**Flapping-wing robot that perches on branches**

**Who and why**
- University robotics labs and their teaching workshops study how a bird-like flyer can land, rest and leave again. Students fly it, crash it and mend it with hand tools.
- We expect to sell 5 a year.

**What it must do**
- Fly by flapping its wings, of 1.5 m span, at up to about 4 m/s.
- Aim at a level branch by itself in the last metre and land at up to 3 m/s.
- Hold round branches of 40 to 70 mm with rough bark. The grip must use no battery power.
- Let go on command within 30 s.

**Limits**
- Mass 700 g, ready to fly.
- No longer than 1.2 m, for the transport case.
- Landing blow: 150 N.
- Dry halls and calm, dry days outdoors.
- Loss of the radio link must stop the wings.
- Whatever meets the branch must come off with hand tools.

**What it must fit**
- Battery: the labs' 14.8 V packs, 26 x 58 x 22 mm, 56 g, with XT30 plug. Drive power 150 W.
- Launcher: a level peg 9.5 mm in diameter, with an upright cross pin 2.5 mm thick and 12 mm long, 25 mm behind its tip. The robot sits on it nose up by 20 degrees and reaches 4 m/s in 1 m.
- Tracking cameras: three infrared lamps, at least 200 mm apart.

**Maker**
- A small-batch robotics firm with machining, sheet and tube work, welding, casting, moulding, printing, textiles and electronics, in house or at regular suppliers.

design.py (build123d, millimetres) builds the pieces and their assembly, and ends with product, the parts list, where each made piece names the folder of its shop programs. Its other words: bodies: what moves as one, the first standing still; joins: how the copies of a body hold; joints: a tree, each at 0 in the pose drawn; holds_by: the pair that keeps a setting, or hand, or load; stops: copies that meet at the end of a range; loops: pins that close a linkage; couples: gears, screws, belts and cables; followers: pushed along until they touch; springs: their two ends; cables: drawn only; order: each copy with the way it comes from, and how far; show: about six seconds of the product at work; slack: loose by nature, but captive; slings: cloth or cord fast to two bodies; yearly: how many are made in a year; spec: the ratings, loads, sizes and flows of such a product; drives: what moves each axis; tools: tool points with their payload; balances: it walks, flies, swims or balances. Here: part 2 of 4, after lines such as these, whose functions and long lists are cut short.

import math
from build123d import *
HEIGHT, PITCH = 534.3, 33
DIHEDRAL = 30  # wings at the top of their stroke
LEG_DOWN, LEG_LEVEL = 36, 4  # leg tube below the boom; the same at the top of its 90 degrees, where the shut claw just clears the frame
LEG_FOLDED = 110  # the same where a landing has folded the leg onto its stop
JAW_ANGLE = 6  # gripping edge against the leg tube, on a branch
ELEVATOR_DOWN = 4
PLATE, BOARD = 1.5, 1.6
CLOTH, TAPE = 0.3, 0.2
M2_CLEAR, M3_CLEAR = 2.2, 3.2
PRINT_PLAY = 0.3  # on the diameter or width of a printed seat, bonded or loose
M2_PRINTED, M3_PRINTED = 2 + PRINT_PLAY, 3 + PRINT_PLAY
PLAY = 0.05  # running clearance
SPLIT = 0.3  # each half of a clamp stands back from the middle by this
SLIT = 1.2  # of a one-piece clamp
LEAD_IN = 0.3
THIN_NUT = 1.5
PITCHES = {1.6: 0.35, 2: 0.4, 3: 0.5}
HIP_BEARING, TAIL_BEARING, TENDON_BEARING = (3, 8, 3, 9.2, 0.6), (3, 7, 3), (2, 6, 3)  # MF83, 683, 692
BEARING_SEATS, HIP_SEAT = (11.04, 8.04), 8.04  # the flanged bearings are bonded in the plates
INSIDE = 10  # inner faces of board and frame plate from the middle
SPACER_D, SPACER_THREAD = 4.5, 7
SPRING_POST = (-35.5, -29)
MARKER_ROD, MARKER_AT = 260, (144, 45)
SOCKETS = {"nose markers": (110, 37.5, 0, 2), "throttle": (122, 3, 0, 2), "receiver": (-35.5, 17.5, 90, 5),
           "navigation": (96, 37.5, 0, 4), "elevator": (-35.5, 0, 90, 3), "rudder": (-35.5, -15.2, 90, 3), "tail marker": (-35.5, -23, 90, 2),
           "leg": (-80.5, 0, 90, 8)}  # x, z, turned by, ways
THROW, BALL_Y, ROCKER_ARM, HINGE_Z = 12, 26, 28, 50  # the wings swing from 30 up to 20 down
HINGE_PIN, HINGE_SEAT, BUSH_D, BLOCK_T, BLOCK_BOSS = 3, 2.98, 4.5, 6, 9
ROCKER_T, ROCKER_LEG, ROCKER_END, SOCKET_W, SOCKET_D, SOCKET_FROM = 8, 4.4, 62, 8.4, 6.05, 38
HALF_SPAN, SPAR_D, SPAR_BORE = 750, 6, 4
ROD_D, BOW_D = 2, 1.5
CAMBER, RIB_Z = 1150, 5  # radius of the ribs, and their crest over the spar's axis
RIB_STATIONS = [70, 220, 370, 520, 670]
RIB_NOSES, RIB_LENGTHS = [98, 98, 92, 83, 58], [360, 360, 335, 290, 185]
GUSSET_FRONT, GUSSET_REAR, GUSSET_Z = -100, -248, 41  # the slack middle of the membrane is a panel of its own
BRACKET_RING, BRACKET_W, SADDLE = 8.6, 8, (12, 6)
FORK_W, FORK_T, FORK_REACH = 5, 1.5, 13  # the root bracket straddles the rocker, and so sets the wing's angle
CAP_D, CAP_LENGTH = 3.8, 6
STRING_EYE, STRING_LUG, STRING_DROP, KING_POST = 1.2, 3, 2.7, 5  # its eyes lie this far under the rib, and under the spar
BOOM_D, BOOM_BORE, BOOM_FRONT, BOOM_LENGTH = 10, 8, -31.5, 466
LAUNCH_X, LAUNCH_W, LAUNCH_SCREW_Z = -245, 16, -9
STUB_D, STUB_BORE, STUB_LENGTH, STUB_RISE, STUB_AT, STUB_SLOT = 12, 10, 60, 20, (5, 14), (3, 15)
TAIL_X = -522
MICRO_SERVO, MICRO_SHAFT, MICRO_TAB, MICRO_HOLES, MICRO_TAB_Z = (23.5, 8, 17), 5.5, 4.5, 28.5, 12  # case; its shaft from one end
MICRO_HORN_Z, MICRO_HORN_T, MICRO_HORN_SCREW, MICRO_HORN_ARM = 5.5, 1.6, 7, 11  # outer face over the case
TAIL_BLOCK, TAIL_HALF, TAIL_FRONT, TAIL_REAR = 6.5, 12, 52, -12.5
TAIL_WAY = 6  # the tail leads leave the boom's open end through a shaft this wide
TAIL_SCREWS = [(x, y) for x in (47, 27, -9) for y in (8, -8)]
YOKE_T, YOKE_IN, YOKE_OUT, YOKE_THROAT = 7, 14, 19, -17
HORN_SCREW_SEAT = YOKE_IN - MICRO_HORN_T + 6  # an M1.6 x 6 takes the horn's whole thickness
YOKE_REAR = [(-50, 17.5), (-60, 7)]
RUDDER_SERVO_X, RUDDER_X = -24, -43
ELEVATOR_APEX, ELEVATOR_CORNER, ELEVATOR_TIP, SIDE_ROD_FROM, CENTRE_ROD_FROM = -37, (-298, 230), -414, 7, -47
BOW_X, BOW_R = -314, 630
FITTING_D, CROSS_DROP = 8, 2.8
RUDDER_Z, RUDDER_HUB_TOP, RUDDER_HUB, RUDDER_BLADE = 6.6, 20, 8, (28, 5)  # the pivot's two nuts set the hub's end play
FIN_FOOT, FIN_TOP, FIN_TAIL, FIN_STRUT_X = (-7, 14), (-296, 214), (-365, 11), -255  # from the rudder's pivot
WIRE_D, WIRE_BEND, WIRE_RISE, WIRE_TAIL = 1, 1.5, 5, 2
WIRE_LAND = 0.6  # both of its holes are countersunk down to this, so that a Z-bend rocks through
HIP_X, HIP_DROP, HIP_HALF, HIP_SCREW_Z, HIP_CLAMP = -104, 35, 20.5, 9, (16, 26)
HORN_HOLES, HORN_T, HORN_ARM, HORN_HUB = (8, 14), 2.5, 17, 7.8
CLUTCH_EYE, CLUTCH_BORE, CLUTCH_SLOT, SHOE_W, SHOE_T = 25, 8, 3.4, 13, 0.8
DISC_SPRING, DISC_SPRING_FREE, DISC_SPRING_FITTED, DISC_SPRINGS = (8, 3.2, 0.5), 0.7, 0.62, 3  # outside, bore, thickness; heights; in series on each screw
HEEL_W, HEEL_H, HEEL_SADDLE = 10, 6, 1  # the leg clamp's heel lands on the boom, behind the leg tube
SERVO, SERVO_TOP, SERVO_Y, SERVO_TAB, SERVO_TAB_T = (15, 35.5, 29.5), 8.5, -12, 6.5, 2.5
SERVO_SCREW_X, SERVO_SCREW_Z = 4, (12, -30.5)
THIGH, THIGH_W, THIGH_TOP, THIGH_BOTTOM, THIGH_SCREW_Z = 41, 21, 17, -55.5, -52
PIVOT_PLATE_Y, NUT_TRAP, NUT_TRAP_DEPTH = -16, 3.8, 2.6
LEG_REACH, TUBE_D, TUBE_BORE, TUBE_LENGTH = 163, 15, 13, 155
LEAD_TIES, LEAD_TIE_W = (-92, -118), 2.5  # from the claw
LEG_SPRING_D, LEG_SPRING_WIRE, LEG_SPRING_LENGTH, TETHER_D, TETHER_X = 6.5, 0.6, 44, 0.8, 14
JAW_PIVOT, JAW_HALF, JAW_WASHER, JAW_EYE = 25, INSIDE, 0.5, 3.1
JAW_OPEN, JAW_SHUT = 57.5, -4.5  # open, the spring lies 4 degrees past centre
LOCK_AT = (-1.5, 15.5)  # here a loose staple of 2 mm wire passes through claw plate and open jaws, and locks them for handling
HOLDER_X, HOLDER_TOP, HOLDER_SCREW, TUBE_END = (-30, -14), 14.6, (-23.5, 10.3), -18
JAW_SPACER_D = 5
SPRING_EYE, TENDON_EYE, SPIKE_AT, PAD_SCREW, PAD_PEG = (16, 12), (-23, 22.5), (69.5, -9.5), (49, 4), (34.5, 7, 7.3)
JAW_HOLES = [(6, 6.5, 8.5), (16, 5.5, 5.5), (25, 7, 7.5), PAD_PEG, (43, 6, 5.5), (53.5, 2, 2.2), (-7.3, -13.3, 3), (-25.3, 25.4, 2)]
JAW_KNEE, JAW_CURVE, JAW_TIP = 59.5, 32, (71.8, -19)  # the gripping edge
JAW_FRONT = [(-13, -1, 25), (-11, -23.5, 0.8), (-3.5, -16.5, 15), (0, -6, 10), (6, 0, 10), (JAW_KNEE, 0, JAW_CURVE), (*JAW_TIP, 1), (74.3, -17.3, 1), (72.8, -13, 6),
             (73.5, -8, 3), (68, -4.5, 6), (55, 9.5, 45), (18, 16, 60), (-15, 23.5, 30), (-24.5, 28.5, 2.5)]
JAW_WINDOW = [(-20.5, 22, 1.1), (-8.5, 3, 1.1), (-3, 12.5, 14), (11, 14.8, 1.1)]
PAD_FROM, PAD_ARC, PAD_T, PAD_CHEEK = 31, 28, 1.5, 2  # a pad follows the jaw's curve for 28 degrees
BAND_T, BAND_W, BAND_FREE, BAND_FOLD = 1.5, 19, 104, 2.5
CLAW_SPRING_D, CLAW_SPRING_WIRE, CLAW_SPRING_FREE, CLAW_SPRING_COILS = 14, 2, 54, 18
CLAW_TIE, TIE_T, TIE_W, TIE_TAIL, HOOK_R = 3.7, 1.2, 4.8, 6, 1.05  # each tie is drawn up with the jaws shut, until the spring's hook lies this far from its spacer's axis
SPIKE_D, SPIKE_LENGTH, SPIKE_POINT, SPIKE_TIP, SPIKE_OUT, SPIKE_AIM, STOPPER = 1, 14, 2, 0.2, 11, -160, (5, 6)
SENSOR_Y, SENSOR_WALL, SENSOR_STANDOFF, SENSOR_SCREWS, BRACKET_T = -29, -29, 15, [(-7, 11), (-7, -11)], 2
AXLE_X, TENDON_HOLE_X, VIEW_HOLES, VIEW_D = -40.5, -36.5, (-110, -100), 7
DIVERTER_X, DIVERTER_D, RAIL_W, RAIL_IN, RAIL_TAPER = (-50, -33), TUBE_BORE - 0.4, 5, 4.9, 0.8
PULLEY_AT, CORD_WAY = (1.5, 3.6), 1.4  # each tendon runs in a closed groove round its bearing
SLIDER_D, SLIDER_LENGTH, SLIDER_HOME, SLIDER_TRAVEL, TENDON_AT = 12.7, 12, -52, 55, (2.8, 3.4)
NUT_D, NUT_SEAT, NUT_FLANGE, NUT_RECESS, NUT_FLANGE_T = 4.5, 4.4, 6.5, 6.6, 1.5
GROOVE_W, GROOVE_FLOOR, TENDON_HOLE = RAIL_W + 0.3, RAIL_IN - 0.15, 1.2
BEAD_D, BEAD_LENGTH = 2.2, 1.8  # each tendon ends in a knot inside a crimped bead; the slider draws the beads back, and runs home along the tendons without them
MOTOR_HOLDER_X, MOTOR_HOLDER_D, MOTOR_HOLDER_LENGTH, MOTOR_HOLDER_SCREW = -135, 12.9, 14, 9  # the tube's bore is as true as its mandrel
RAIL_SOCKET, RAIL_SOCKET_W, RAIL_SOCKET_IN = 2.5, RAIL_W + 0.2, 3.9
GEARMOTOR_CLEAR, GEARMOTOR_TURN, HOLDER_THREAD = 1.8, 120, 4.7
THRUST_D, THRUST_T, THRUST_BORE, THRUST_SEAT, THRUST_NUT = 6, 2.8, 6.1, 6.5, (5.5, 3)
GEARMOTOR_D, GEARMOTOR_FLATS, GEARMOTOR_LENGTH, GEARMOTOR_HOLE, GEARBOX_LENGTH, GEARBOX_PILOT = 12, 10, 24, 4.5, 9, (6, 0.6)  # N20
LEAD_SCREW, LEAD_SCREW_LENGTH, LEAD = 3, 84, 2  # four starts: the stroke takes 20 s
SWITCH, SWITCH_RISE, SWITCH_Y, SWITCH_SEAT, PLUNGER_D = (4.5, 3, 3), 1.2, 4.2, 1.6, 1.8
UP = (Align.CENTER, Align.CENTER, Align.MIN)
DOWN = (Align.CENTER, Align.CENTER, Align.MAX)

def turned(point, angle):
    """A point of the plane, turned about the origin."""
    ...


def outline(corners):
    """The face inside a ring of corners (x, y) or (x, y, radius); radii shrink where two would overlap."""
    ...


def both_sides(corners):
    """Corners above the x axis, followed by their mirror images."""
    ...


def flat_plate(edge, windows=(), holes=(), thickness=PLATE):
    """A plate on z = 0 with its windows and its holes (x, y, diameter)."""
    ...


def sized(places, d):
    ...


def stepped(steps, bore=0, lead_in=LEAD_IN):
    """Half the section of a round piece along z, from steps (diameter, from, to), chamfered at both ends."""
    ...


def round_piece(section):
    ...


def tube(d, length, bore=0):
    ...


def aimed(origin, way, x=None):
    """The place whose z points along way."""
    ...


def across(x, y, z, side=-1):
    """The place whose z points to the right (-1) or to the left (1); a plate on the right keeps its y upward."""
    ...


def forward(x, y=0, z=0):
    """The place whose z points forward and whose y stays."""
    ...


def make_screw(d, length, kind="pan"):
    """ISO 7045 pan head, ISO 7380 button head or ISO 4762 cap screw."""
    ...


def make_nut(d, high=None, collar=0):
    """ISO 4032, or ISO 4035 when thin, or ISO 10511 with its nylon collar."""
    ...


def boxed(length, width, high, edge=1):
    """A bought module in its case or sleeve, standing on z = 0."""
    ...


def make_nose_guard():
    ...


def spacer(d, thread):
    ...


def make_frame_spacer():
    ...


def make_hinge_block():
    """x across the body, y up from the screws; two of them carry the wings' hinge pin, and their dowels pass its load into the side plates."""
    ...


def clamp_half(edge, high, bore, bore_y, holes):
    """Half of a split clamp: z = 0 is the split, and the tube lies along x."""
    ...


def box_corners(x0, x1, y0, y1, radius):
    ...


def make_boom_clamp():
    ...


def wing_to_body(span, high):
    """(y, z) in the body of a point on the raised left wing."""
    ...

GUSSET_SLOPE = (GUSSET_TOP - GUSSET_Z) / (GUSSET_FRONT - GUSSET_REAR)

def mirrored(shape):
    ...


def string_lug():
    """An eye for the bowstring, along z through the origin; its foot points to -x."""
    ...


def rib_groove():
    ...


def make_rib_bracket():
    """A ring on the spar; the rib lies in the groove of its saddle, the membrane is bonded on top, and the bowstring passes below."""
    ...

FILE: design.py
def make_root_bracket():
    """The innermost rib's bracket, with a fork that slips over the rocker's flats."""
    plain, inner = make_rib_bracket(), ROCKER_T / 2 + PLAY
    with BuildPart() as bracket:
        add(plain)
        with BuildSketch(Plane.YZ):
            add(outline(both_sides([(-2, inner + FORK_T), (-FORK_REACH, inner + FORK_T), (-FORK_REACH, inner + LEAD_IN), (1 - FORK_REACH, inner), (-BRACKET_W / 2, inner)])))
        extrude(amount=FORK_W / 2, both=True)
        Cylinder((SPAR_D + PRINT_PLAY) / 2, BRACKET_W, rotation=(90, 0, 0), mode=Mode.SUBTRACT)
    return bracket.part


def make_rib_cap():
    """z = 0 is the floor of its socket, and the bowstring is knotted in its lug."""
    r, lug = (ROD_D + PRINT_PLAY) / 2, string_lug()
    with BuildPart() as cap:
        add(round_piece([(0, 0), (r, 0), (r, 1.5 - CAP_LENGTH), (CAP_D / 2, 1.5 - CAP_LENGTH), (CAP_D / 2, 1.5, 1.2), (0, 1.5)]))
        with Locations((STRING_DROP, 0, -STRING_LUG / 2)):
            add(lug)
    return cap.part


def make_string_anchor():
    """A saddle under the rib, in the gap between two tapes; the bowstring is tied off in its lug."""
    lug, groove = string_lug(), rib_groove()
    with BuildPart() as anchor:
        with BuildSketch(Plane.YZ):
            r = ROD_D / 2 + 1
            add(outline([(-r, ROD_D / 2 - 0.02), (-r, -r, r), (r, -r, r), (r, ROD_D / 2 - 0.02)]))
        extrude(amount=CAP_LENGTH / 2, both=True)
        with Locations(forward(0, 0, -STRING_DROP)):
            add(lug)
        extrude(groove, amount=CAP_LENGTH, both=True, mode=Mode.SUBTRACT)
    return anchor.part


# ================================================================ launch bracket
STUB_PLACE = aimed((STUB_AT[0], 0, STUB_AT[1]), (-math.cos(math.radians(STUB_RISE)), 0, math.sin(math.radians(STUB_RISE))), (0, 1, 0))


def make_launch_bracket():
    """A slit clamp on the boom that holds the launch stub and the membrane's trailing edge."""
    under = lambda x: GUSSET_Z - CLOTH + GUSSET_SLOPE * (LAUNCH_X + x - GUSSET_REAR)
    with BuildPart() as bracket:
        with BuildSketch(Plane.XZ):
            add(outline([(-7, -13, 3), (7, -13, 3), (7, 6, 4), (10, 20, 3), (-5, 27, 3), (-9, 12, 4)]))
            with Locations((0, LAUNCH_SCREW_Z)):
                Circle(M3_PRINTED / 2, mode=Mode.SUBTRACT)
        extrude(amount=LAUNCH_W / 2, both=True)
        with BuildSketch(Plane.XZ):
            add(outline([(-4.5, 25), (8.5, 20), (4, 36, 2), (12, under(12) - 1.5), (12, under(12)), (-3, under(-3))]))
            add(outline([(-1.5, 28, 0.8), (4.5, 26, 0.8), (0, 37, 0.8)]), mode=Mode.SUBTRACT)
        extrude(amount=3, both=True)
        Cylinder(BOOM_D / 2, 40, rotation=(0, 90, 0), mode=Mode.SUBTRACT)
        Box(40, SLIT, 20, align=DOWN, mode=Mode.SUBTRACT)
        with Locations(STUB_PLACE):
            Cylinder((STUB_D + PRINT_PLAY) / 2, 30, align=UP, mode=Mode.SUBTRACT)
            Cylinder(STUB_BORE / 2 - 0.5, 30, mode=Mode.SUBTRACT)
    return bracket.part


def make_launch_stub():
    """The slot keeps the robot from rolling on the launcher's pin."""
    with BuildPart() as stub:
        add(tube(STUB_D, STUB_LENGTH, STUB_BORE))
        with BuildSketch(Plane.XZ):
            with Locations((0, STUB_LENGTH)):
                SlotOverall(2 * STUB_SLOT[1], STUB_SLOT[0], rotation=90)
        extrude(amount=STUB_D, both=True, mode=Mode.SUBTRACT)
    return stub.part


# ================================================================ tail
MICRO_MIDDLE = MICRO_SERVO[0] / 2 - MICRO_SHAFT  # the case's middle from the shaft
BOOM_END = BOOM_FRONT - BOOM_LENGTH - TAIL_X
TAIL_SEAT = YOKE_IN - THIN_NUT - TAIL_BEARING[2]  # the bearing's shoulder from the middle


def make_tail_servo():
    """The shaft stands on the origin, on top of the case."""
    length, width, high = MICRO_SERVO
    with BuildPart() as case:
        with Locations((MICRO_MIDDLE, 0)):
            Box(length, width, high, align=DOWN)
            with Locations((0, 0, MICRO_TAB_Z - high)):
                Box(length + 2 * MICRO_TAB, width, 1, align=UP)
                with Locations((MICRO_HOLES / 2, 0), (-MICRO_HOLES / 2, 0)):
                    Cylinder(M2_CLEAR / 2, 1, align=UP, mode=Mode.SUBTRACT)
        Cylinder(2 + PLAY, 4, align=DOWN, mode=Mode.SUBTRACT)
    return case.part


def wire_eye(d):
    """The room of a hole for the push wire, countersunk from both sides; z = 0 is its middle."""
    sunk = (MICRO_HORN_T - WIRE_LAND) / 2
    return round_piece(both_sides([(0, MICRO_HORN_T / 2), (d / 2 + sunk, MICRO_HORN_T / 2), (d / 2, WIRE_LAND / 2)]))


def make_tail_servo_horn():
    """Output shaft and arm; the arm points to -x."""
    eye = wire_eye(WIRE_D + 2 * PLAY)
    with BuildPart() as horn:
        add(round_piece([(0, -3.95), (2, -3.95), (2, 0.5), (3, 0.5), (3, MICRO_HORN_Z), (1, MICRO_HORN_Z), (1, 0), (0, 0)]))
        with BuildSketch(Plane.XY.offset(MICRO_HORN_Z)):
            SlotCenterPoint((-MICRO_HORN_ARM / 2 - 2, 0), (-MICRO_HORN_ARM, 0), 4.2)
            with Locations((-MICRO_HORN_SCREW, 0)):
                Circle(1.6 / 2, mode=Mode.SUBTRACT)
        extrude(amount=-MICRO_HORN_T)
        with Locations((-MICRO_HORN_ARM, 0, MICRO_HORN_Z - MICRO_HORN_T / 2)):
            add(eye, mode=Mode.SUBTRACT)
    return horn.part


TAIL_EDGE = both_sides([(TAIL_FRONT, 11, 3), (42, 11, 3), (40, 7, 2), (34, 7, 2), (32, 11, 3), (6, TAIL_HALF, 3), (TAIL_REAR, TAIL_HALF, 3)])


def make_tail_plate():
    return flat_plate(TAIL_EDGE, [box_corners(-3, BOOM_END, -5, 5, 2)], sized(TAIL_SCREWS, M2_CLEAR))


def make_tail_block():
    """Two of them squeeze boom, servo and bearing; z = 0 is the split."""
    length, width, high = MICRO_SERVO
    with BuildPart() as block:
        with BuildSketch(Plane.XY.offset(SPLIT)):
            add(outline(TAIL_EDGE))
            with Locations(*TAIL_SCREWS):
                Circle(M2_PRINTED / 2, mode=Mode.SUBTRACT)
        extrude(amount=TAIL_BLOCK - SPLIT)
        with Locations(forward(BOOM_END)):
            Cylinder(BOOM_D / 2, TAIL_FRONT, align=UP, mode=Mode.SUBTRACT)
            Box(2 * TAIL_BLOCK, TAIL_WAY, TAIL_WAY, align=DOWN, mode=Mode.SUBTRACT)
        with Locations((MICRO_MIDDLE, 0)):
            Box(length + PRINT_PLAY, high + PRINT_PLAY, width, mode=Mode.SUBTRACT)
            Box(length + 2 * MICRO_TAB + 0.4, 2 * (MICRO_TAB_Z + 1.2 - high / 2), width, mode=Mode.SUBTRACT)
            Box(12, 8, 2 * TAIL_BLOCK, mode=Mode.SUBTRACT)  # way out for the servo's lead
        Cylinder(3.2, 2 * TAIL_HALF, rotation=(90, 0, 0), mode=Mode.SUBTRACT)
        with Locations(*[across(0, side * TAIL_SEAT, 0, side) for side in (1, -1)]):
            Cylinder(TAIL_BEARING[1] / 2, TAIL_HALF, align=UP, mode=Mode.SUBTRACT)
    return block.part


YOKE_EDGE = both_sides([(YOKE_THROAT, YOKE_IN, 1.5), (4.5, YOKE_IN, 1), (4.5, YOKE_OUT, 1), (*YOKE_REAR[0], 3), (*YOKE_REAR[1], 3)])
YOKE_POCKET = box_corners(RUDDER_SERVO_X - MICRO_SERVO[1] / 2 - 0.4, RUDDER_SERVO_X + MICRO_SERVO[1] / 2 + 0.4, -MICRO_SERVO[0] / 2 - 0.3, MICRO_SERVO[0] / 2 + 0.3, 1.05)
YOKE_HOLES = [(RUDDER_SERVO_X, MICRO_HOLES / 2, M2_CLEAR), (RUDDER_SERVO_X, -MICRO_HOLES / 2, M2_CLEAR), (RUDDER_X, 0, M3_CLEAR)]
SIDE_ROD_ANGLE = math.degrees(math.atan2(ELEVATOR_CORNER[1], ELEVATOR_APEX - ELEVATOR_CORNER[0]))
SIDE_ROD_REACH = math.hypot(ELEVATOR_CORNER[1], ELEVATOR_APEX - ELEVATOR_CORNER[0])
SIDE_RODS = [Pos(ELEVATOR_APEX, 0, 0) * Rot(0, 0, 180 - side * SIDE_ROD_ANGLE) for side in (-1, 1)]  # x runs out along each rod
CENTRE_ROD = aimed((CENTRE_ROD_FROM, 0, 0), (-1, 0, 0))
BOW_CENTRE = BOW_X + BOW_R
BOW_ALONG = (ELEVATOR_APEX - BOW_CENTRE) * math.cos(math.radians(SIDE_ROD_ANGLE))
BOW_CROSSING = BOW_ALONG + math.sqrt(BOW_ALONG**2 + BOW_R**2 - (BOW_CENTRE - ELEVATOR_APEX) ** 2)  # along a side rod
BOW_HALF = math.degrees(math.asin(BOW_CROSSING * math.sin(math.radians(SIDE_ROD_ANGLE)) / BOW_R))
BOW_ANGLE = 90 - SIDE_ROD_ANGLE + BOW_HALF  # between bow and side rod


def make_elevator_plate():
    return flat_plate(YOKE_EDGE, [YOKE_POCKET], [*YOKE_HOLES, (-36, 10, 7), (-36, -10, 7)])


def make_elevator_yoke():
    """The core between the two root plates: pivot arms, servo pocket and three rod sockets."""
    with BuildPart() as yoke:
        with Locations((0, 0, -YOKE_T / 2)):
            add(flat_plate(YOKE_EDGE, [YOKE_POCKET], [(x, y, d + 0.1) for x, y, d in YOKE_HOLES], YOKE_T))
        with Locations(CENTRE_ROD, *[rod * forward(SIDE_ROD_FROM) for rod in SIDE_RODS]):
            Cylinder((ROD_D + PRINT_PLAY) / 2, 30, align=UP, mode=Mode.SUBTRACT)
        with Locations(across(0, 0, 0, -1)):
            Cylinder(M3_PRINTED / 2, 30, align=UP, mode=Mode.SUBTRACT)
        with Locations(across(0, 0, 0, 1)):
            Cylinder(M2_PRINTED / 2, 30, align=UP, mode=Mode.SUBTRACT)
        with Locations(across(-MICRO_HORN_SCREW, HORN_SCREW_SEAT, 0, 1)):
            Cylinder((1.6 + PRINT_PLAY) / 2, 2 * YOKE_T, mode=Mode.SUBTRACT)
            Cylinder((3 + PRINT_PLAY) / 2, YOKE_T, align=UP, mode=Mode.SUBTRACT)
    return yoke.part


def make_tail_bow():
    """A straight carbon rod, sprung into the three fittings; the origin is the centre of its arc."""
    half = BOW_HALF + math.degrees(FITTING_D / 2 / BOW_R)
    with BuildPart() as bow:
        with BuildSketch(Plane.XZ.rotated((0, 0, 180 - half))):
            with Locations((BOW_R, 0)):
                Circle(BOW_D / 2)
        revolve(axis=Axis.Z, revolution_arc=2 * half)
    return bow.part


def rod_fitting(angle):
    """A main rod lies along x in the groove, under the cloth; the cross rod passes below it at this angle."""
    with BuildPart() as fitting:
        with Locations((0, 0, ROD_D / 2)):
            Cylinder(FITTING_D / 2, CROSS_DROP + 2.7, align=DOWN)
        with BuildSketch(Plane.YZ):
            with Locations((0, 1)):
                SlotCenterToCenter(2, ROD_D + PRINT_PLAY, rotation=90)
        extrude(amount=FITTING_D, both=True, mode=Mode.SUBTRACT)
        with Locations(Rot(0, 0, angle) * forward(0, 0, -CROSS_DROP)):
            Cylinder((BOW_D + PRINT_PLAY) / 2, 2 * FITTING_D, mode=Mode.SUBTRACT)
    return fitting.part


def make_square_fitting():
    return rod_fitting(90)


def make_left_fitting():
    return rod_fitting(-BOW_ANGLE)


def make_right_fitting():
    return mirrored(make_left_fitting())


FIN_ANGLE = math.degrees(math.atan2(FIN_TOP[1] - FIN_FOOT[1], FIN_FOOT[0] - FIN_TOP[0]))
FIN_STRUT_TOP = FIN_FOOT[1] + (FIN_FOOT[0] - FIN_STRUT_X) * math.tan(math.radians(FIN_ANGLE))
FIN_SPAR = aimed((FIN_FOOT[0], 0, FIN_FOOT[1]), (FIN_TOP[0] - FIN_FOOT[0], 0, FIN_TOP[1] - FIN_FOOT[1]))
FIN_KEEL = aimed((FIN_FOOT[0], 0, FIN_TAIL[1]), (-1, 0, 0))
RUDDER_TOP = YOKE_T / 2 + PLATE + MICRO_SERVO[2] - MICRO_TAB_Z + MICRO_HORN_Z  # level with the servo's horn
RUDDER_ARM = MICRO_MIDDLE + MICRO_HORN_ARM
RUDDER_BUSHES = (RUDDER_Z, RUDDER_HUB_TOP - ROCKER_LEG)  # bonded in line on a mandrel
RODS = {"Marker rod": (ROD_D, MARKER_ROD), "Centre rod": (ROD_D, CENTRE_ROD_FROM - ELEVATOR_TIP), "Side rod": (ROD_D, round(SIDE_ROD_REACH - SIDE_ROD_FROM)),
        "Fin spar": (ROD_D, round(math.dist(FIN_FOOT, FIN_TOP))), "Fin keel": (ROD_D, FIN_FOOT[0] - FIN_TAIL[0]),
        "Fin strut": (BOW_D, round(FIN_STRUT_TOP - FIN_TAIL[1] + FITTING_D))}  # diameter, length


def make_rod(name):
    return tube(*RODS[name])


def make_fin_fitting():
    return rod_fitting(90 - FIN_ANGLE)


def make_elevator_skin():
    (x0, y0), (x1, y1) = YOKE_REAR
    return flat_plate(both_sides([(x1 - 1, y1 + 0.5), (x0 - 3.5, y0 - 2), (ELEVATOR_CORNER[0] + 0.5, ELEVATOR_CORNER[1] + 1), (ELEVATOR_TIP, 0)]), thickness=CLOTH)


def make_fin_skin():
    """x forward, y up."""
    x = -RUDDER_BLADE[0] - 0.5
    rise = FIN_FOOT[1] + (FIN_FOOT[0] - x) * math.tan(math.radians(FIN_ANGLE))
    return flat_plate([(x, FIN_TAIL[1] - 1), (x, rise + 1), (FIN_TOP[0], FIN_TOP[1] + 1), (FIN_TAIL[0], FIN_TAIL[1] - 1)], thickness=CLOTH)


def make_rudder_root():
    """A hub with a bronze bush in each end, a blade for the two rods and an arm for the push wire."""
    (length, thickness), eye = RUDDER_BLADE, wire_eye(WIRE_D + PRINT_PLAY)
    with BuildPart() as root:
        with Locations((0, 0, RUDDER_Z)):
            Cylinder(RUDDER_HUB / 2, RUDDER_HUB_TOP - RUDDER_Z, align=UP)
        with BuildSketch(Plane.XZ):
            add(outline([(-2, RUDDER_Z), (-3.5, RUDDER_TOP - 1), (-5, RUDDER_TOP), (-21, 27, 1), (-24, 23), (-17, FIN_TAIL[1] + 5, 2), (-length, FIN_TAIL[1] + 2.5, 1), (-length, RUDDER_Z)]))
        extrude(amount=thickness / 2, both=True)
        with BuildSketch(Plane.XY.offset(RUDDER_TOP)):
            SlotCenterPoint((0, RUDDER_ARM / 2), (0, RUDDER_ARM), 4.5)
        extrude(amount=-MICRO_HORN_T)
        with Locations((0, RUDDER_ARM, RUDDER_TOP - MICRO_HORN_T / 2)):
            add(eye, mode=Mode.SUBTRACT)
        with Locations(*[(0, 0, z) for z in RUDDER_BUSHES]):
            Cylinder((BUSH_D + PRINT_PLAY) / 2, ROCKER_LEG, align=UP, mode=Mode.SUBTRACT)
        Cylinder(M3_PRINTED / 2, 2 * RUDDER_HUB_TOP, mode=Mode.SUBTRACT)
        with Locations(FIN_SPAR, FIN_KEEL):
            Cylinder((ROD_D + PRINT_PLAY) / 2, 40, align=UP, mode=Mode.SUBTRACT)
    return root.part


def make_push_wire():
    """Z-bent at both ends; the origin is in the servo horn's hole."""
    length, rise, tail = RUDDER_SERVO_X - RUDDER_X, WIRE_RISE / 2, WIRE_BEND + WIRE_TAIL
    with BuildPart() as wire:
        with BuildLine(Plane.XZ):
            FilletPolyline((tail, -rise), (0, -rise), (0, rise), (-length, rise), (-length, -rise), (-length - tail, -rise), radius=WIRE_BEND)
        with BuildSketch(Plane((tail, 0, -rise), z_dir=(1, 0, 0))):
            Circle(WIRE_D / 2)
        sweep()
    return wire.part


# ================================================================ hip and leg
SERVO_BOTTOM = SERVO_TOP - SERVO[1]
SERVO_UPPER = [(side * SERVO_SCREW_X, SERVO_SCREW_Z[0]) for side in (1, -1)]
SERVO_LOWER = [(side * SERVO_SCREW_X, SERVO_SCREW_Z[1]) for side in (1, -1)]
LEG_SCREWS = [*SERVO_LOWER, (0, THIGH_SCREW_Z)]
HIP_SCREWS = [(0, HIP_DROP + HIP_SCREW_Z), (0, HIP_DROP - HIP_SCREW_Z)]
HIP_SLOTS = [box_corners(x - 1.7, x + 1.7, -5.5, 5.5, 1.7) for x in (-3.5, 3.5)]
HORN_SCREWS = [(0, side * HORN_HOLES[0]) for side in (1, -1)]


def make_hip_clamp():
    w, h = HIP_CLAMP[0] / 2, HIP_CLAMP[1] / 2
    with BuildPart() as clamp:
        add(clamp_half(box_corners(-w, w, -h, h, 3), HIP_HALF, BOOM_D, 0, sized([(0, HIP_SCREW_Z), (0, -HIP_SCREW_Z)], M3_PRINTED)))
        with BuildSketch(Plane.XY.offset(HIP_HALF)):
            for slot in HIP_SLOTS:
                add(outline(slot))
        extrude(amount=BOOM_D / 2 + 2 - HIP_HALF, mode=Mode.SUBTRACT)
    return clamp.part


def hip_cheek(eye, bore):
    """A plate from the hip clamp down to the hip's axis; eye gives the front corners of its lower end."""
    w, top = HIP_CLAMP[0] / 2, HIP_DROP + HIP_CLAMP[1] / 2
    windows = [[(x, y + HIP_DROP, r) for x, y, r in slot] for slot in HIP_SLOTS] + [[(side * 2, 22, 1.1), (side * 7.5, 23, 1.1), (side * 6, 9, 1.1)] for side in (1, -1)]
    front = [*eye, (w + 1.5, 21, 20), (w, top, 3)]
    return flat_plate([*[(-x, y, r) for x, y, r in reversed(front)], *front], windows, [(0, 0, bore), *sized(HIP_SCREWS, M3_CLEAR)])


def make_hip_plate():
    """On the right; its big hole takes the bearing."""
    return hip_cheek([(6.5, -7, 6.5)], HIP_SEAT)


def make_clutch_plate():
    """On the left, with the horn on its top; the horn's hub turns in its bore, and the horn's screws have the leg's whole swing in its arc slots."""
    r, swing = CLUTCH_EYE / 2, LEG_FOLDED - LEG_LEVEL
    cheek = hip_cheek([(r, -r, r), (r, 6, 20)], CLUTCH_BORE)
    with BuildPart() as plate:
        add(cheek)
        chamfer([edge for edge in plate.edges().filter_by(GeomType.CIRCLE) if edge.is_closed and edge.arc_center == Vector(0, 0, PLATE)], LEAD_IN)
        with BuildSketch():
            for start in (90, -90):
                SlotArc(Edge.make_circle(HORN_HOLES[0], start_angle=start, end_angle=start + swing), CLUTCH_SLOT)
        extrude(amount=PLATE, mode=Mode.SUBTRACT)
    return plate.part


def make_clutch_shoe():
    """It turns with the horn, and rubs on the clutch plate's inner face."""
    with BuildPart() as shoe:
        with BuildSketch():
            SlotOverall(CLUTCH_EYE, SHOE_W, rotation=90)
            Circle(CLUTCH_BORE / 2, mode=Mode.SUBTRACT)
            with Locations(*HORN_SCREWS):
                Circle(M3_CLEAR / 2, mode=Mode.SUBTRACT)
        extrude(amount=SHOE_T)
    return shoe.part


def make_disc_spring():
    """DIN 2093, pressed down to its fitted height; z = 0 is its middle, and its rim points to -z."""
    (outside, bore, thickness), half = DISC_SPRING, DISC_SPRING_FITTED / 2
    return round_piece([(bore / 2, half - thickness), (outside / 2, -half), (outside / 2, thickness - half), (bore / 2, half)])


def make_hip_servo():
    """x forward, y down the thigh, z to the left from the leg's middle."""
    width, length, high = SERVO
    with BuildPart() as case:
        with BuildSketch(Plane.XY.offset(SERVO_Y)):
            with Locations((0, length / 2 - SERVO_TOP)):
                RectangleRounded(width, length, 1.5)
        extrude(amount=high)
        with BuildSketch(Plane.XY.offset(INSIDE)):
            with Locations((0, length / 2 - SERVO_TOP)):
                RectangleRounded(width, length + 2 * SERVO_TAB, 1.5)
            for x, z, d in sized(SERVO_UPPER, M3_CLEAR) + sized(SERVO_LOWER, M2_CLEAR):
                with Locations((x, -z)):
                    Circle(d / 2, mode=Mode.SUBTRACT)
        extrude(amount=-SERVO_TAB_T)
        with Locations((0, 0, SERVO_Y + high)):
            Cylinder(3 + PLAY, 6, align=DOWN, mode=Mode.SUBTRACT)
    return case.part

def make_hip_servo_shaft():
    """The 6 mm spline, tapped M3."""
    top = SERVO_Y + SERVO[2]
    return round_piece([(0, top - 5.95), (3, top - 5.95), (3, HIP_HALF + PLATE), (1.5, HIP_HALF + PLATE), (1.5, top - 3), (0, top - 3)])


def make_hip_horn():
    """z = 0 lies on the hip plate, and the hub reaches through it."""
    with BuildPart() as horn:
        with BuildSketch():
            SlotOverall(2 * HORN_ARM, 8.5, rotation=90)
            Circle(6)
            with Locations(*[(0, side * z) for z in HORN_HOLES for side in (1, -1)]):
                Circle(M3_CLEAR / 2, mode=Mode.SUBTRACT)
        extrude(amount=HORN_T)
        add(round_piece([(2.99, 0), (2.99, -4), (HORN_HUB / 2, -4), (HORN_HUB / 2, 0)]))
        Cylinder(M3_CLEAR / 2, 2 * HORN_T, mode=Mode.SUBTRACT)
    return horn.part


def make_servo_plate():
    w = THIGH_W / 2
    windows = [box_corners(-SERVO[0] / 2 - 0.1, SERVO[0] / 2 + 0.1, SERVO_BOTTOM - 0.1, SERVO_TOP + 0.1, 1.5), [(-6.5, -36.5, 2), (-6.5, -48, 2), (6.5, -48, 2), (6.5, -36.5, 2), (0, -33.5, 2)]]
    return flat_plate(box_corners(-w, w, THIGH_BOTTOM, THIGH_TOP, 5), windows, sized(SERVO_UPPER, M3_CLEAR) + sized(LEG_SCREWS, M2_CLEAR))


def servo_spacer(high):
    return flat_plate(box_corners(-SERVO[0] / 2, SERVO[0] / 2, SERVO_TOP + 0.3, SERVO_TOP + SERVO_TAB + 0.3, 2.5), holes=sized(SERVO_UPPER, M3_PRINTED), thickness=high)


def make_servo_spacer():
    return servo_spacer(2 * INSIDE - SERVO_TAB_T)


def make_pivot_spacer():
    """Its tongue lies behind the pivot plate and keeps the pivot's inner nut from turning."""
    high = -PIVOT_PLATE_Y - INSIDE - PLATE
    block = servo_spacer(high)
    with BuildPart() as piece:
        add(block)
        with BuildSketch(Plane.XY.offset(high)):
            add(outline([(-4.5, SERVO_TOP + 1), (-4.5, -4.5, 4.5), (4.5, -4.5, 4.5), (4.5, SERVO_TOP + 1)]))
            Circle(M3_PRINTED / 2, mode=Mode.SUBTRACT)
        extrude(amount=-NUT_TRAP)
        with BuildSketch(Plane.XY.offset(high)):
            RegularPolygon((5.5 + PRINT_PLAY) / 2, 6, major_radius=False)
        extrude(amount=-NUT_TRAP_DEPTH, mode=Mode.SUBTRACT)
    return piece.part


def make_pivot_plate():
    return flat_plate([(-8, 16, 3.5), (-8, 7, 6), (-4, -5, 4), (4, -5, 4), (8, 7, 6), (8, 16, 3.5)], holes=sized([(0, 0), *SERVO_UPPER], M3_CLEAR))


def make_leg_clamp():
    """A slit collar for the leg tube between the servo plates, with room for the servo's lug and a heel that fits the boom; z = 0 is its middle, and -z the left."""
    w, fold = THIGH_W / 2 - 0.5, math.radians(LEG_FOLDED)
    sole = [((y * math.cos(fold) - (HIP_DROP - BOOM_D / 2 + HEEL_SADDLE)) / math.sin(fold), y, 0.5) for y in (THIGH_BOTTOM + HEEL_H, THIGH_BOTTOM)]
    with BuildPart() as clamp:
        with Locations((0, 0, -INSIDE)):
            add(flat_plate([(-w, SERVO_BOTTOM - 0.2, 0.5), (-w, THIGH_BOTTOM, 5), (w, THIGH_BOTTOM, 5), (w, SERVO_BOTTOM - 0.2, 0.5)], holes=sized(LEG_SCREWS, M2_PRINTED), thickness=2 * INSIDE))
        with BuildSketch():
            add(outline([*sole, (-w / 2, THIGH_BOTTOM), (-w / 2, THIGH_BOTTOM + HEEL_H)]))
        extrude(amount=HEEL_W / 2, both=True)
        with Locations(Rot(0, 0, LEG_FOLDED) * forward(0, HIP_DROP)):
            Cylinder(BOOM_D / 2, 2 * THIGH, align=DOWN, mode=Mode.SUBTRACT)
        with Locations((0, SERVO_BOTTOM, -INSIDE)):
            Box(SERVO[0] + 0.4, 2 * SERVO_TAB + 0.4, SERVO_TAB_T, align=UP, mode=Mode.SUBTRACT)
        with Locations((0, -THIGH, 0)):
            Cylinder(TUBE_D / 2, THIGH_W, rotation=(0, 90, 0), mode=Mode.SUBTRACT)
            Box(2 * THIGH_W, THIGH, SLIT, align=(Align.CENTER, Align.MAX, Align.CENTER), mode=Mode.SUBTRACT)
    return clamp.part


def make_leg_module(length, width):
    """A small bought circuit board with its chip, lying on z = 0."""
    with BuildPart() as module:
        add(boxed(length, width, 1.2))
        Box(length * 0.55, width * 0.65, 3, align=UP)
    return module.part


TUBE_START = TUBE_END - TUBE_LENGTH
HOLDER_SCREW_X = MOTOR_HOLDER_X + MOTOR_HOLDER_SCREW
HOLDER_WAYS = [(*turned((-1, 0), angle), 0) for angle in (0, 120, 240)]
# (along the tube, way out, diameter); in the tube x points down and y to the left
TUBE_HOLES = [*[(HOLDER_SCREW_X, way, M3_CLEAR) for way in HOLDER_WAYS], *[(x, (-1, 0, 0), VIEW_D) for x in VIEW_HOLES],
              *[(AXLE_X, (0, side, 0), M2_CLEAR) for side in (1, -1)], *[(TENDON_HOLE_X, (side, 0, 0), 4.5) for side in (1, -1)], (DIVERTER_X[0], (0, 1, 0), 2.5)]


def make_leg_tube():
    """z is the claw's x."""
    with BuildPart() as leg:
        with Locations((0, 0, TUBE_START)):
            add(tube(TUBE_D, TUBE_LENGTH, TUBE_BORE))
        for x, way, d in TUBE_HOLES:
            with Locations(aimed((0, 0, x), way)):
                Cylinder(d / 2, TUBE_D, align=UP, mode=Mode.SUBTRACT)
    return leg.part


def make_lead_tie():
    """A cable tie round the leg tube and the leads that run along it; x to the left, y up."""
    with BuildPart() as tie:
        for grow, mode in ((0.6, Mode.ADD), (0, Mode.SUBTRACT)):
            r = TUBE_D / 2 + grow
            with BuildSketch():
                add(outline([(r + 2.2, r, r), (-r - 2.2, r, r), (-r - 2.2, -r - 1.5, r), (r + 2.2, -r - 1.5, r)]))
            extrude(amount=LEAD_TIE_W / 2, both=True, mode=mode)
    return tie.part


def make_gearmotor():
    """The kind with a round gearbox, which passes the bore; z = 0 is its face, and only the motor's can has flats."""
    with BuildPart() as motor:
        with BuildSketch():
            Circle(GEARMOTOR_D / 2)
            Rectangle(GEARMOTOR_D, GEARMOTOR_FLATS, mode=Mode.INTERSECT)
        extrude(amount=-GEARMOTOR_LENGTH)
        Cylinder(GEARMOTOR_D / 2, GEARBOX_LENGTH, align=DOWN)
        Cylinder(GEARBOX_PILOT[0] / 2, GEARBOX_PILOT[1], align=UP)
        Cylinder(LEAD_SCREW / 2 + PLAY, 12, mode=Mode.SUBTRACT)
        with Locations((GEARMOTOR_HOLE, 0), (-GEARMOTOR_HOLE, 0)):
            Cylinder(0.8, 3, align=DOWN, mode=Mode.SUBTRACT)
    return motor.part


def make_lead_screw():
    """The gearmotor's shaft."""
    return round_piece(stepped([(LEAD_SCREW, -5.9, LEAD_SCREW_LENGTH)]))


def make_thrust_nut():
    """Bonded on the lead screw, it bears on the thrust bearing; z = 0 is that face."""
    return round_piece(stepped([(THRUST_NUT[0], -THRUST_NUT[1], 0)], LEAD_SCREW, 0.2))


def make_thrust_washer(bore, d):
    return tube(d, THRUST_T / 2, bore)


HOLDER_SECTION = stepped([(MOTOR_HOLDER_D, 0, MOTOR_HOLDER_LENGTH)], LEAD_SCREW + 0.4)
GEARMOTOR_SCREW = turned((GEARMOTOR_HOLE, 0), GEARMOTOR_TURN)


def make_motor_holder():
    """It passes the tendons' pull into the tube; the gearbox sits in it by its pilot and one screw, and the rails' ends in its two sockets."""
    with BuildPart() as holder:
        add(round_piece(HOLDER_SECTION))
        with BuildSketch(Plane.XY.offset(MOTOR_HOLDER_LENGTH)):
            with PolarLocations(RAIL_SOCKET_IN + 3, 2):
                RectangleRounded(6, RAIL_SOCKET_W, 1.1)
        extrude(amount=-RAIL_SOCKET, mode=Mode.SUBTRACT)
        Cylinder(THRUST_BORE / 2, THRUST_SEAT, align=UP, mode=Mode.SUBTRACT)
        with Locations(GEARMOTOR_SCREW):
            Cylinder(GEARMOTOR_CLEAR / 2, MOTOR_HOLDER_LENGTH, align=UP, mode=Mode.SUBTRACT)
        with Locations(*[aimed((0, 0, MOTOR_HOLDER_SCREW), way) for way in HOLDER_WAYS]):
            Cylinder((3 - PITCHES[3]) / 2, MOTOR_HOLDER_D, align=UP, mode=Mode.SUBTRACT)
            with Locations((0, 0, MOTOR_HOLDER_D / 2 - HOLDER_THREAD)):
                Cylinder(1.5, MOTOR_HOLDER_D, align=UP, mode=Mode.SUBTRACT)
    return holder.part


TENDON_HOLES = [(TENDON_AT[1], TENDON_AT[0]), (-TENDON_AT[1], -TENDON_AT[0])]


def make_slider():
    """z = 0 is its rear face; the grooves run on the diverter's rails."""
    with BuildPart() as slider:
        add(round_piece(stepped([(SLIDER_D, 0, SLIDER_LENGTH)], NUT_SEAT)))
        with Locations((0, 0, SLIDER_LENGTH)):
            Cylinder(NUT_RECESS / 2, NUT_FLANGE_T, align=DOWN, mode=Mode.SUBTRACT)
        with Locations((GROOVE_FLOOR + 1, 0), (-GROOVE_FLOOR - 1, 0)):
            Box(2, GROOVE_W, SLIDER_LENGTH, align=UP, mode=Mode.SUBTRACT)
        with Locations(*TENDON_HOLES):
            Cylinder(TENDON_HOLE / 2, SLIDER_LENGTH, align=UP, mode=Mode.SUBTRACT)
    return slider.part


def make_tendon_bead():
    return round_piece(stepped([(BEAD_D, -BEAD_LENGTH, 0)], TETHER_D, 0.2))


def make_lead_nut():
    return round_piece(stepped([(NUT_D, 2, SLIDER_LENGTH - NUT_FLANGE_T), (NUT_FLANGE, SLIDER_LENGTH - NUT_FLANGE_T, SLIDER_LENGTH)], LEAD_SCREW, 0.2))


def make_diverter():
    """It shrouds the two tendon bearings and holds the home switch; its rails stand on the floors of the motor holder's sockets."""
    (rear, front), (y, x) = DIVERTER_X, PULLEY_AT
    tip, w = MOTOR_HOLDER_X + MOTOR_HOLDER_LENGTH - RAIL_SOCKET, RAIL_W / 2
    with BuildPart() as diverter:
        with BuildSketch(Plane.XY.offset(tip)):
            Circle(DIVERTER_D / 2)
        extrude(amount=front - tip)
        with BuildSketch(Plane.YZ):
            half = [(w - RAIL_TAPER, tip), (w, tip + RAIL_TAPER), (w, rear), (TUBE_D, rear), (TUBE_D, front)]
            add(outline([*half, *[(-u, v) for u, v in reversed(half)]]))
        extrude(amount=TUBE_D, both=True, mode=Mode.INTERSECT)
        with Locations((0, 0, rear)):
            Box(2 * RAIL_IN, TUBE_D, rear - tip, align=DOWN, mode=Mode.SUBTRACT)
        for side in (1, -1):
            for across_d, width in ((TENDON_BEARING[1] + PRINT_PLAY, TENDON_BEARING[2] + PRINT_PLAY), (2 * x + CORD_WAY + 0.2, CORD_WAY + 0.2)):
                with BuildSketch(Plane.XZ.offset(-side * y)):
                    SlotCenterPoint((-side * TUBE_D, AXLE_X), (0, AXLE_X), across_d)
                extrude(amount=width / 2, both=True, mode=Mode.SUBTRACT)
            with Locations((side * x, side * y, rear)):
                Cylinder(CORD_WAY / 2, AXLE_X - rear, align=UP, mode=Mode.SUBTRACT)
        with Locations((0, 0, AXLE_X)):
            Cylinder(M2_PRINTED / 2, TUBE_D, rotation=(90, 0, 0), mode=Mode.SUBTRACT)
        with Locations((0, SWITCH_Y + 1, rear)):
            Box(SWITCH[0] + PRINT_PLAY, SWITCH[1] + 2 + PRINT_PLAY, SWITCH_SEAT, align=UP, mode=Mode.SUBTRACT)
    return diverter.part


def make_end_switch():
    with BuildPart() as case:
        add(boxed(*SWITCH, 0.3))
        with Locations((0, 0, SWITCH[2])):
            Cylinder(PLUNGER_D / 2 + PLAY, SWITCH_RISE + 1, align=DOWN, mode=Mode.SUBTRACT)
    return case.part


def make_switch_plunger():
    return round_piece(stepped([(PLUNGER_D, SWITCH[2] - 1, SWITCH[2] + SWITCH_RISE)], lead_in=0.2))


# ================================================================ claw
CLAW_IN = JAW_HALF + PLATE + JAW_WASHER + PLAY  # the claw plates' inner faces
CLAW_OUT = CLAW_IN + PLATE


def make_tube_holder():
    """A socket for the leg tube, slit as far as its floor; the open jaws' horns lie on its top and bottom."""
    screws = [HOLDER_SCREW, (HOLDER_SCREW[0], -HOLDER_SCREW[1])]
    with BuildPart() as holder:
        with Locations((0, 0, -CLAW_IN)):
            add(flat_plate(box_corners(*HOLDER_X, -HOLDER_TOP, HOLDER_TOP, 1), holes=sized(screws, M3_PRINTED), thickness=2 * CLAW_IN))
        with Locations(forward(TUBE_END)):
            Cylinder(TUBE_D / 2, 30, align=DOWN, mode=Mode.SUBTRACT)
            Cylinder(TUBE_BORE / 2 - 0.5, 30, mode=Mode.SUBTRACT)
            Box(SLIT, 3 * HOLDER_TOP, 30, align=DOWN, mode=Mode.SUBTRACT)
    return holder.part


def make_claw_plate():
    end = JAW_PIVOT + 4.5
    edge = both_sides([(0, 0, 60), (5, 22, 10), (4.5, end, 4.5), (-4.5, end, 4.5), (-5.5, 21.5, 2), (-17, 13, 2), (-21, HOLDER_TOP, 3), (HOLDER_X[0], HOLDER_TOP - 0.5, 5)])
    windows = [[(-6.5, side * 16, 1.1), (-6.5, side * 1.3, 1.1), (-17, side * 1.3, 1.1), (-16, side * 8.5, 1.5)] for side in (1, -1)]
    holes = [(x, side * y, d) for side in (1, -1) for x, y, d in ((0, JAW_PIVOT, JAW_EYE), (*HOLDER_SCREW, M3_CLEAR), (*LOCK_AT, M2_CLEAR))]
    return flat_plate(edge, windows, holes)


def make_jaw_plate():
    """The origin is the pivot and the gripping edge lies on x; the horn's lower edge is level when the jaw is open."""
    horn = [(*turned((x, HOLDER_TOP - JAW_PIVOT), -JAW_OPEN), r) for x, r in ((-37, 2.5), (-12, 20))]
    lock = turned((LOCK_AT[0], LOCK_AT[1] - JAW_PIVOT), -JAW_OPEN)
    holes = [(0, 0, JAW_EYE), *sized([SPRING_EYE, TENDON_EYE], M3_CLEAR), *sized([SPIKE_AT, PAD_SCREW, lock], M2_CLEAR), *JAW_HOLES]
    return flat_plate([*horn, *JAW_FRONT], [JAW_WINDOW], holes)


def make_jaw_spacer():
    return spacer(JAW_SPACER_D, 3)


JAW_STRAIGHT = JAW_KNEE - JAW_CURVE * math.tan(math.atan2(-JAW_TIP[1], JAW_TIP[0] - JAW_KNEE) / 2)  # where the gripping edge starts to curve


def along_pad(depth, start=PAD_FROM):
    """Corners of the line that lies this far under the gripping edge, as far as a pad reaches."""
    r = JAW_CURVE - depth
    x, z = turned((0, r), -PAD_ARC)
    return [(start, -depth), (JAW_STRAIGHT + r * math.tan(math.radians(PAD_ARC / 2)), -depth, r), (JAW_STRAIGHT + x, z - JAW_CURVE)]


def make_left_pad():
    """In the jaw's place: a cheek outside the plate, pegged and screwed, and a ledge under the gripping edge."""
    outer = JAW_HALF + PLATE
    with BuildPart() as pad:
        with BuildSketch(Plane.XZ.offset(-outer)):
            add(outline([*along_pad(PAD_T, PAD_FROM - 2), (JAW_KNEE + 1, -0.5, 2), (PAD_SCREW[0] + 2, 8.5, 8), (PAD_FROM - 2, 13, 5)]))
        extrude(amount=-PAD_CHEEK)
        with BuildSketch(Plane.XZ.offset(-outer)):
            add(outline([*along_pad(PAD_T), *reversed(along_pad(0.1))]))
        extrude(amount=outer - 1)
        with Locations(across(PAD_PEG[0], outer, PAD_PEG[1])):
            Cylinder((PAD_PEG[2] - PRINT_PLAY) / 2, PLATE, align=UP)
            Cylinder(2, 10, mode=Mode.SUBTRACT)
        for x, z, d in ((*PAD_SCREW, M2_PRINTED), (*JAW_HOLES[4][:2], 4)):
            with Locations(across(x, outer, z)):
                Cylinder(d / 2, 10, mode=Mode.SUBTRACT)
    return pad.part


def make_right_pad():
    return mirrored(make_left_pad())


def in_claw(point, angle=JAW_ANGLE):
    """(x, z) in the claw of a point on the upper jaw."""
    x, z = turned(point, angle)
    return x, JAW_PIVOT + z


TIE_X, TIE_Z = in_claw(SPRING_EYE)
CLAW_SPRING_LENGTH = 2 * (TIE_Z - CLAW_TIE)  # a branch bows its middle back by up to 6, and the ties lean 10 degrees
# The ties swing, so the spring pulls through the spacers' axes; this point of a jaw is level with the hook both as drawn and open
HOOK_X = TIE_X - CLAW_TIE * math.tan(math.radians(JAW_OPEN - JAW_ANGLE) / 2)
BAND_X = TIE_X + (CLAW_SPRING_D + BAND_T + PRINT_PLAY) / 2  # in front of the spring


def band_path():
    """The band from its middle to one end, as (straight, radius of the middle line, turn to the left); its spare length folds in between the jaw's plates."""
    depth, turn, lean = PAD_T + BAND_T / 2, 90 + JAW_ANGLE, math.radians(JAW_ANGLE)
    corner = (BAND_X + 2 * BAND_FOLD - depth * math.sin(lean)) / math.cos(lean)  # along the jaw
    reach = BAND_FOLD * math.tan(math.radians(turn / 2))
    foot = in_claw((corner, -depth))[1] + reach
    rise = (BAND_FREE / 2 - foot - BAND_FOLD * math.radians(180 + turn) - (PAD_FROM - corner - reach)) / 2
    return [(foot + rise, BAND_FOLD, -180), (rise, BAND_FOLD, turn), (JAW_STRAIGHT - corner - reach, JAW_CURVE - depth, -PAD_ARC), (1, 0, 0)]


def band_edge(aside):
    """Corners of the line that lies this far to the left of the band's middle line."""
    spot, heading, corners = Vector(BAND_X - aside, 0), 90, []
    ahead = lambda length: Vector(*turned((length, 0), heading))
    for straight, radius, turn in band_path():
        spot += ahead(straight)
        r = radius - math.copysign(1, turn) * aside
        for _ in range(2 if turn else 0):
            reach = r * math.tan(math.radians(abs(turn) / 4))
            spot += ahead(reach)
            corners.append((spot.X, spot.Y, r))
            heading += turn / 2
            spot += ahead(reach)
    return [*corners, (spot.X, spot.Y)]


def make_grip_band():
    """Soft silicone from pad to pad, as it lies in the shut claw; x forward, y up."""
    return flat_plate(both_sides([*band_edge(BAND_T / 2), *reversed(band_edge(-BAND_T / 2))]), thickness=BAND_W)


def make_spring_tie():
    """A heavy cable tie from a jaw spacer, at the origin, down through the spring's hook."""
    r = JAW_SPACER_D / 2 + PLAY
    slant = math.degrees(math.asin((r - HOOK_R) / CLAW_TIE))
    with BuildPart() as tie:
        for grow, mode in ((TIE_T, Mode.ADD), (0, Mode.SUBTRACT)):
            (x0, y0), (x1, y1) = turned((r + grow, 0), -slant), turned((HOOK_R + grow, 0), -slant)
            with BuildSketch(Plane.XZ):
                Circle(r + grow)
                with Locations((0, -CLAW_TIE)):
                    Circle(HOOK_R + grow)
                add(outline([(x0, y0), (-x0, y0), (-x1, y1 - CLAW_TIE), (x1, y1 - CLAW_TIE)]))
            extrude(amount=TIE_W / 2, both=True, mode=mode)
        with Locations((0, 0, r + 0.2)):
            Box(5, 6, 4, align=UP)
        with Locations(Pos(0, 0, r + 2.5) * Rot(0, 45, 0)):
            Box(TIE_T, TIE_W, TIE_TAIL, align=UP)
    return tie.part


def make_linkage_stopper():
    """A barrel with a cross hole and an M3 thread, on an M2 stud; z = 0 is its shoulder."""
    d, high = STOPPER
    with BuildPart() as stopper:
        add(round_piece([(0, -4), (1, -4), (1, 0), (d / 2, 0), (d / 2, high), (1.5, high), (1.5, 1.5), (0, 1.5)]))
        with Locations(forward(0, 0, 1.5)):
            Cylinder(SPIKE_D / 2 + 0.02, d, mode=Mode.SUBTRACT)
    return stopper.part


def make_spike():
    return round_piece([(0, 0), (SPIKE_D / 2, 0), (SPIKE_D / 2, SPIKE_LENGTH - SPIKE_POINT), (SPIKE_TIP / 2, SPIKE_LENGTH), (0, SPIKE_LENGTH)])


def make_sensor_bracket():
    """In the claw's place: a foot under the two claw screws, and a wall round the lens."""
    x, z = HOLDER_SCREW
    with BuildPart() as bracket:
        with BuildSketch(Plane.XZ.offset(CLAW_OUT)):
            add(outline([(SENSOR_WALL - BRACKET_T, -14), (x + 4, -14, 3), (x + 4, 14, 3), (SENSOR_WALL - BRACKET_T, 14)]))
            with Locations((x, z), (x, -z)):
                Circle(M3_PRINTED / 2, mode=Mode.SUBTRACT)
        extrude(amount=BRACKET_T)
        with BuildSketch(Plane.YZ.offset(SENSOR_WALL)):
            add(outline(both_sides([(-CLAW_OUT, 14), (SENSOR_Y - 10, 14, 2), (SENSOR_Y - 14, 7, 2)])))
            with Locations((SENSOR_Y, 0)):
                Circle(7.5, mode=Mode.SUBTRACT)
                with Locations(*SENSOR_SCREWS):
                    Circle(M2_PRINTED / 2, mode=Mode.SUBTRACT)
        extrude(amount=-BRACKET_T)
    return bracket.part


def make_line_sensor():
    """x to the left, y up; z = 0 is the front of its board, and the M12 lens looks along z."""
    with BuildPart() as sensor:
        with Locations((0, 0, -BOARD)):
            add(flat_plate(both_sides([(17, 9), (10, 17), (-10, 17), (-17, 9)]), holes=sized(SENSOR_SCREWS, M2_CLEAR), thickness=BOARD))
        Box(16, 16, 4, align=UP)
        add(round_piece([(0, 0), (7, 0), (7, 13), (6, 13), (6, 17), (7, 17), (7, 22), (4.5, 22), (4, 20.5), (0, 21.5)]))
    return sensor.part


def make_claw_spring():
    return tube(CLAW_SPRING_D, CLAW_SPRING_LENGTH, CLAW_SPRING_D - 2 * CLAW_SPRING_WIRE)


def make_leg_spring():
    return tube(LEG_SPRING_D, LEG_SPRING_LENGTH, LEG_SPRING_D - 2 * LEG_SPRING_WIRE)


def make_tether():
    """In the leg's place: a line tied twice round the tube, with a knot on the leg spring's hook."""
    start = Vector(TETHER_X, 0, (TUBE_D + TETHER_D) / 2 - THIGH)
    with BuildPart() as tether:
        with Locations(forward(TETHER_X, 0, -THIGH)):
            Cylinder(TUBE_D / 2 + TETHER_D, 2 * TETHER_D)
            Cylinder(TUBE_D / 2, 2 * TETHER_D, mode=Mode.SUBTRACT)
        with Locations(aimed(start, LEG_SPRING_WAY)):
            Cylinder(TETHER_D / 2 - 0.05, (LEG_SPRING_FOOT - start).length, align=UP)
        with Locations(aimed(LEG_SPRING_FOOT, LEG_SPRING_WAY)):
            Cylinder(LEG_SPRING_D / 2 - 0.3, 1, align=DOWN)
    return tether.part


# ================================================================ where the links stand
SIDES = (-1, 1)  # right, left
BODY = Pos(0, 0, HEIGHT) * Rot(0, -PITCH, 0)
WINGS = [BODY * Pos(0, 0, HINGE_Z) * Rot(side * DIHEDRAL, 0, 0) for side in SIDES]
ROCKERS = [WINGS[0] * Rot(0, 0, 180), WINGS[1]]
LAUNCH = BODY * Pos(LAUNCH_X, 0, 0)
TAIL = BODY * Pos(TAIL_X, 0, 0)
ELEVATOR = TAIL * Rot(0, -ELEVATOR_DOWN, 0)
YOKE_FACE = YOKE_T / 2 + PLATE
RUDDER_SERVO = ELEVATOR * Pos(RUDDER_SERVO_X, MICRO_MIDDLE, RUDDER_TOP - MICRO_HORN_Z) * Rot(0, 0, -90)
PUSH_WIRE = ELEVATOR * Pos(RUDDER_SERVO_X, RUDDER_ARM, RUDDER_TOP - MICRO_HORN_T / 2)
RUDDER = ELEVATOR * Pos(RUDDER_X, 0, 0)
HIP = BODY * Pos(HIP_X, 0, -HIP_DROP)
SPRING_STACKS = [HIP * across(x, HIP_HALF + PLATE + HORN_T, z, 1) for x, z in HORN_SCREWS]
LEG = HIP * Rot(0, LEG_DOWN, 0)
CLAW = LEG * Pos(LEG_REACH, 0, -THIGH)
TUBE = CLAW * forward(0)
DRIVE = TUBE * Pos(0, 0, MOTOR_HOLDER_X)
HALVES = [CLAW, CLAW * Rot(180, 0, 0)]  # upper, lower
JAWS = [half * Pos(0, 0, JAW_PIVOT) * Rot(0, -JAW_ANGLE, 0) for half in HALVES]
STOPPERS = [jaw * Pos(SPIKE_AT[0], 0, SPIKE_AT[1]) * Rot(0, -SPIKE_AIM, 0) * across(0, side * (JAW_HALF + PLATE), 0, side) for jaw in JAWS for side in SIDES]
SENSOR = CLAW * aimed((SENSOR_WALL - BRACKET_T - SENSOR_STANDOFF, SENSOR_Y, 0), (1, 0, 0), (0, 1, 0))
SWITCHES = [TUBE * Pos(0, SWITCH_Y, DIVERTER_X[0] + SWITCH_SEAT) * Rot(180, 0, 0),
            CLAW * aimed((HOLDER_X[0] - SWITCH[1] / 2, 6, SWITCH[2] - HOLDER_TOP), (0, 0, -1), (0, 1, 0))]  # slider home, claw open
MARKERS = [*[BODY * across(MARKER_AT[0], side * (MARKER_ROD / 2 - 6), MARKER_AT[1], side) for side in SIDES], TAIL * Pos(TAIL_FRONT - 3, 0, TAIL_BLOCK + PLATE)]
OUTSIDE = {-1: -INSIDE - BOARD, 1: INSIDE + PLATE}  # outer faces of board and frame plate

TENDON_PULL = math.dist(in_claw(TENDON_EYE), (TENDON_HOLE_X, TUBE_D / 2)) - math.dist(in_claw(TENDON_EYE, JAW_OPEN), (TENDON_HOLE_X, TUBE_D / 2))
JAW_PER_MM = (JAW_OPEN - JAW_ANGLE) / TENDON_PULL
SLIDER_AT = SLIDER_TRAVEL - TENDON_PULL  # drawn back from home until the tendons are just taut
SLIDER = TUBE * Pos(0, 0, SLIDER_HOME - SLIDER_AT - SLIDER_LENGTH)

POST_X, POST_Z = turned((SPRING_POST[0] - HIP_X, SPRING_POST[1] + HIP_DROP), LEG_DOWN)  # the spring's spacer, from the leg
LEG_SPRING_WAY = Vector(POST_X - TETHER_X, 0, POST_Z + THIGH - (TUBE_D + TETHER_D) / 2).normalized()
LEG_SPRING_FOOT = Vector(POST_X, 0, POST_Z) - LEG_SPRING_WAY * (SPACER_D / 2 + LEG_SPRING_LENGTH)

PLUG_PLACES = {name: BODY * across(x, OUTSIDE[-1], z) * Rot(0, 0, angle) for name, (x, z, angle, _) in SOCKETS.items()}
CRANK_BALLS = [Vector(0, side * BALL_Y, THROW) for side in SIDES]
WING_BALLS = [Vector(0, side * wing_to_body(ROCKER_ARM, 0)[0], wing_to_body(ROCKER_ARM, 0)[1]) for side in SIDES]
LINKS = [BODY * aimed(low, high - low, (1, 0, 0)) for low, high in zip(CRANK_BALLS, WING_BALLS)]
LINK_LENGTH = (WING_BALLS[0] - CRANK_BALLS[0]).length


def on_camber(wing, span, x):
    """On the ribs' arc, x along it from the spar; wing is 0 for the right and 1 for the left."""
    return WINGS[wing] * Pos(0, SIDES[wing] * span, RIB_Z - CAMBER) * Rot(0, math.degrees(x / CAMBER), 0) * Pos(0, 0, CAMBER)


def on_ribs(places):
    """Both wings' places for a list of (rib, x)."""
    return [on_camber(wing, RIB_STATIONS[rib], x) for wing in (0, 1) for rib, x in places]


def rib_noses(*ribs):
    return on_ribs([(rib, RIB_NOSES[rib]) for rib in ribs])


if __name__ == "__main__":
    m2x6, m2x8, m2x25, m2_nut = make_screw(2, 6), make_screw(2, 8), make_screw(2, 25, "cap"), make_nut(2)
    m3x6, m3x10, m3_nut, thin_nut = make_screw(3, 6, "button"), make_screw(3, 10, "button"), make_nut(3), make_nut(3, THIN_NUT)
    m2x14, m2x20, m3x5, m3x8, lock_nut = make_screw(2, 14), make_screw(2, 20), make_screw(3, 5, "button"), make_screw(3, 8, "button"), make_nut(3, collar=1.6)
    guard, frame_spacer, hinge_block, boom_clamp = make_nose_guard(), make_frame_spacer(), make_hinge_block(), make_boom_clamp()
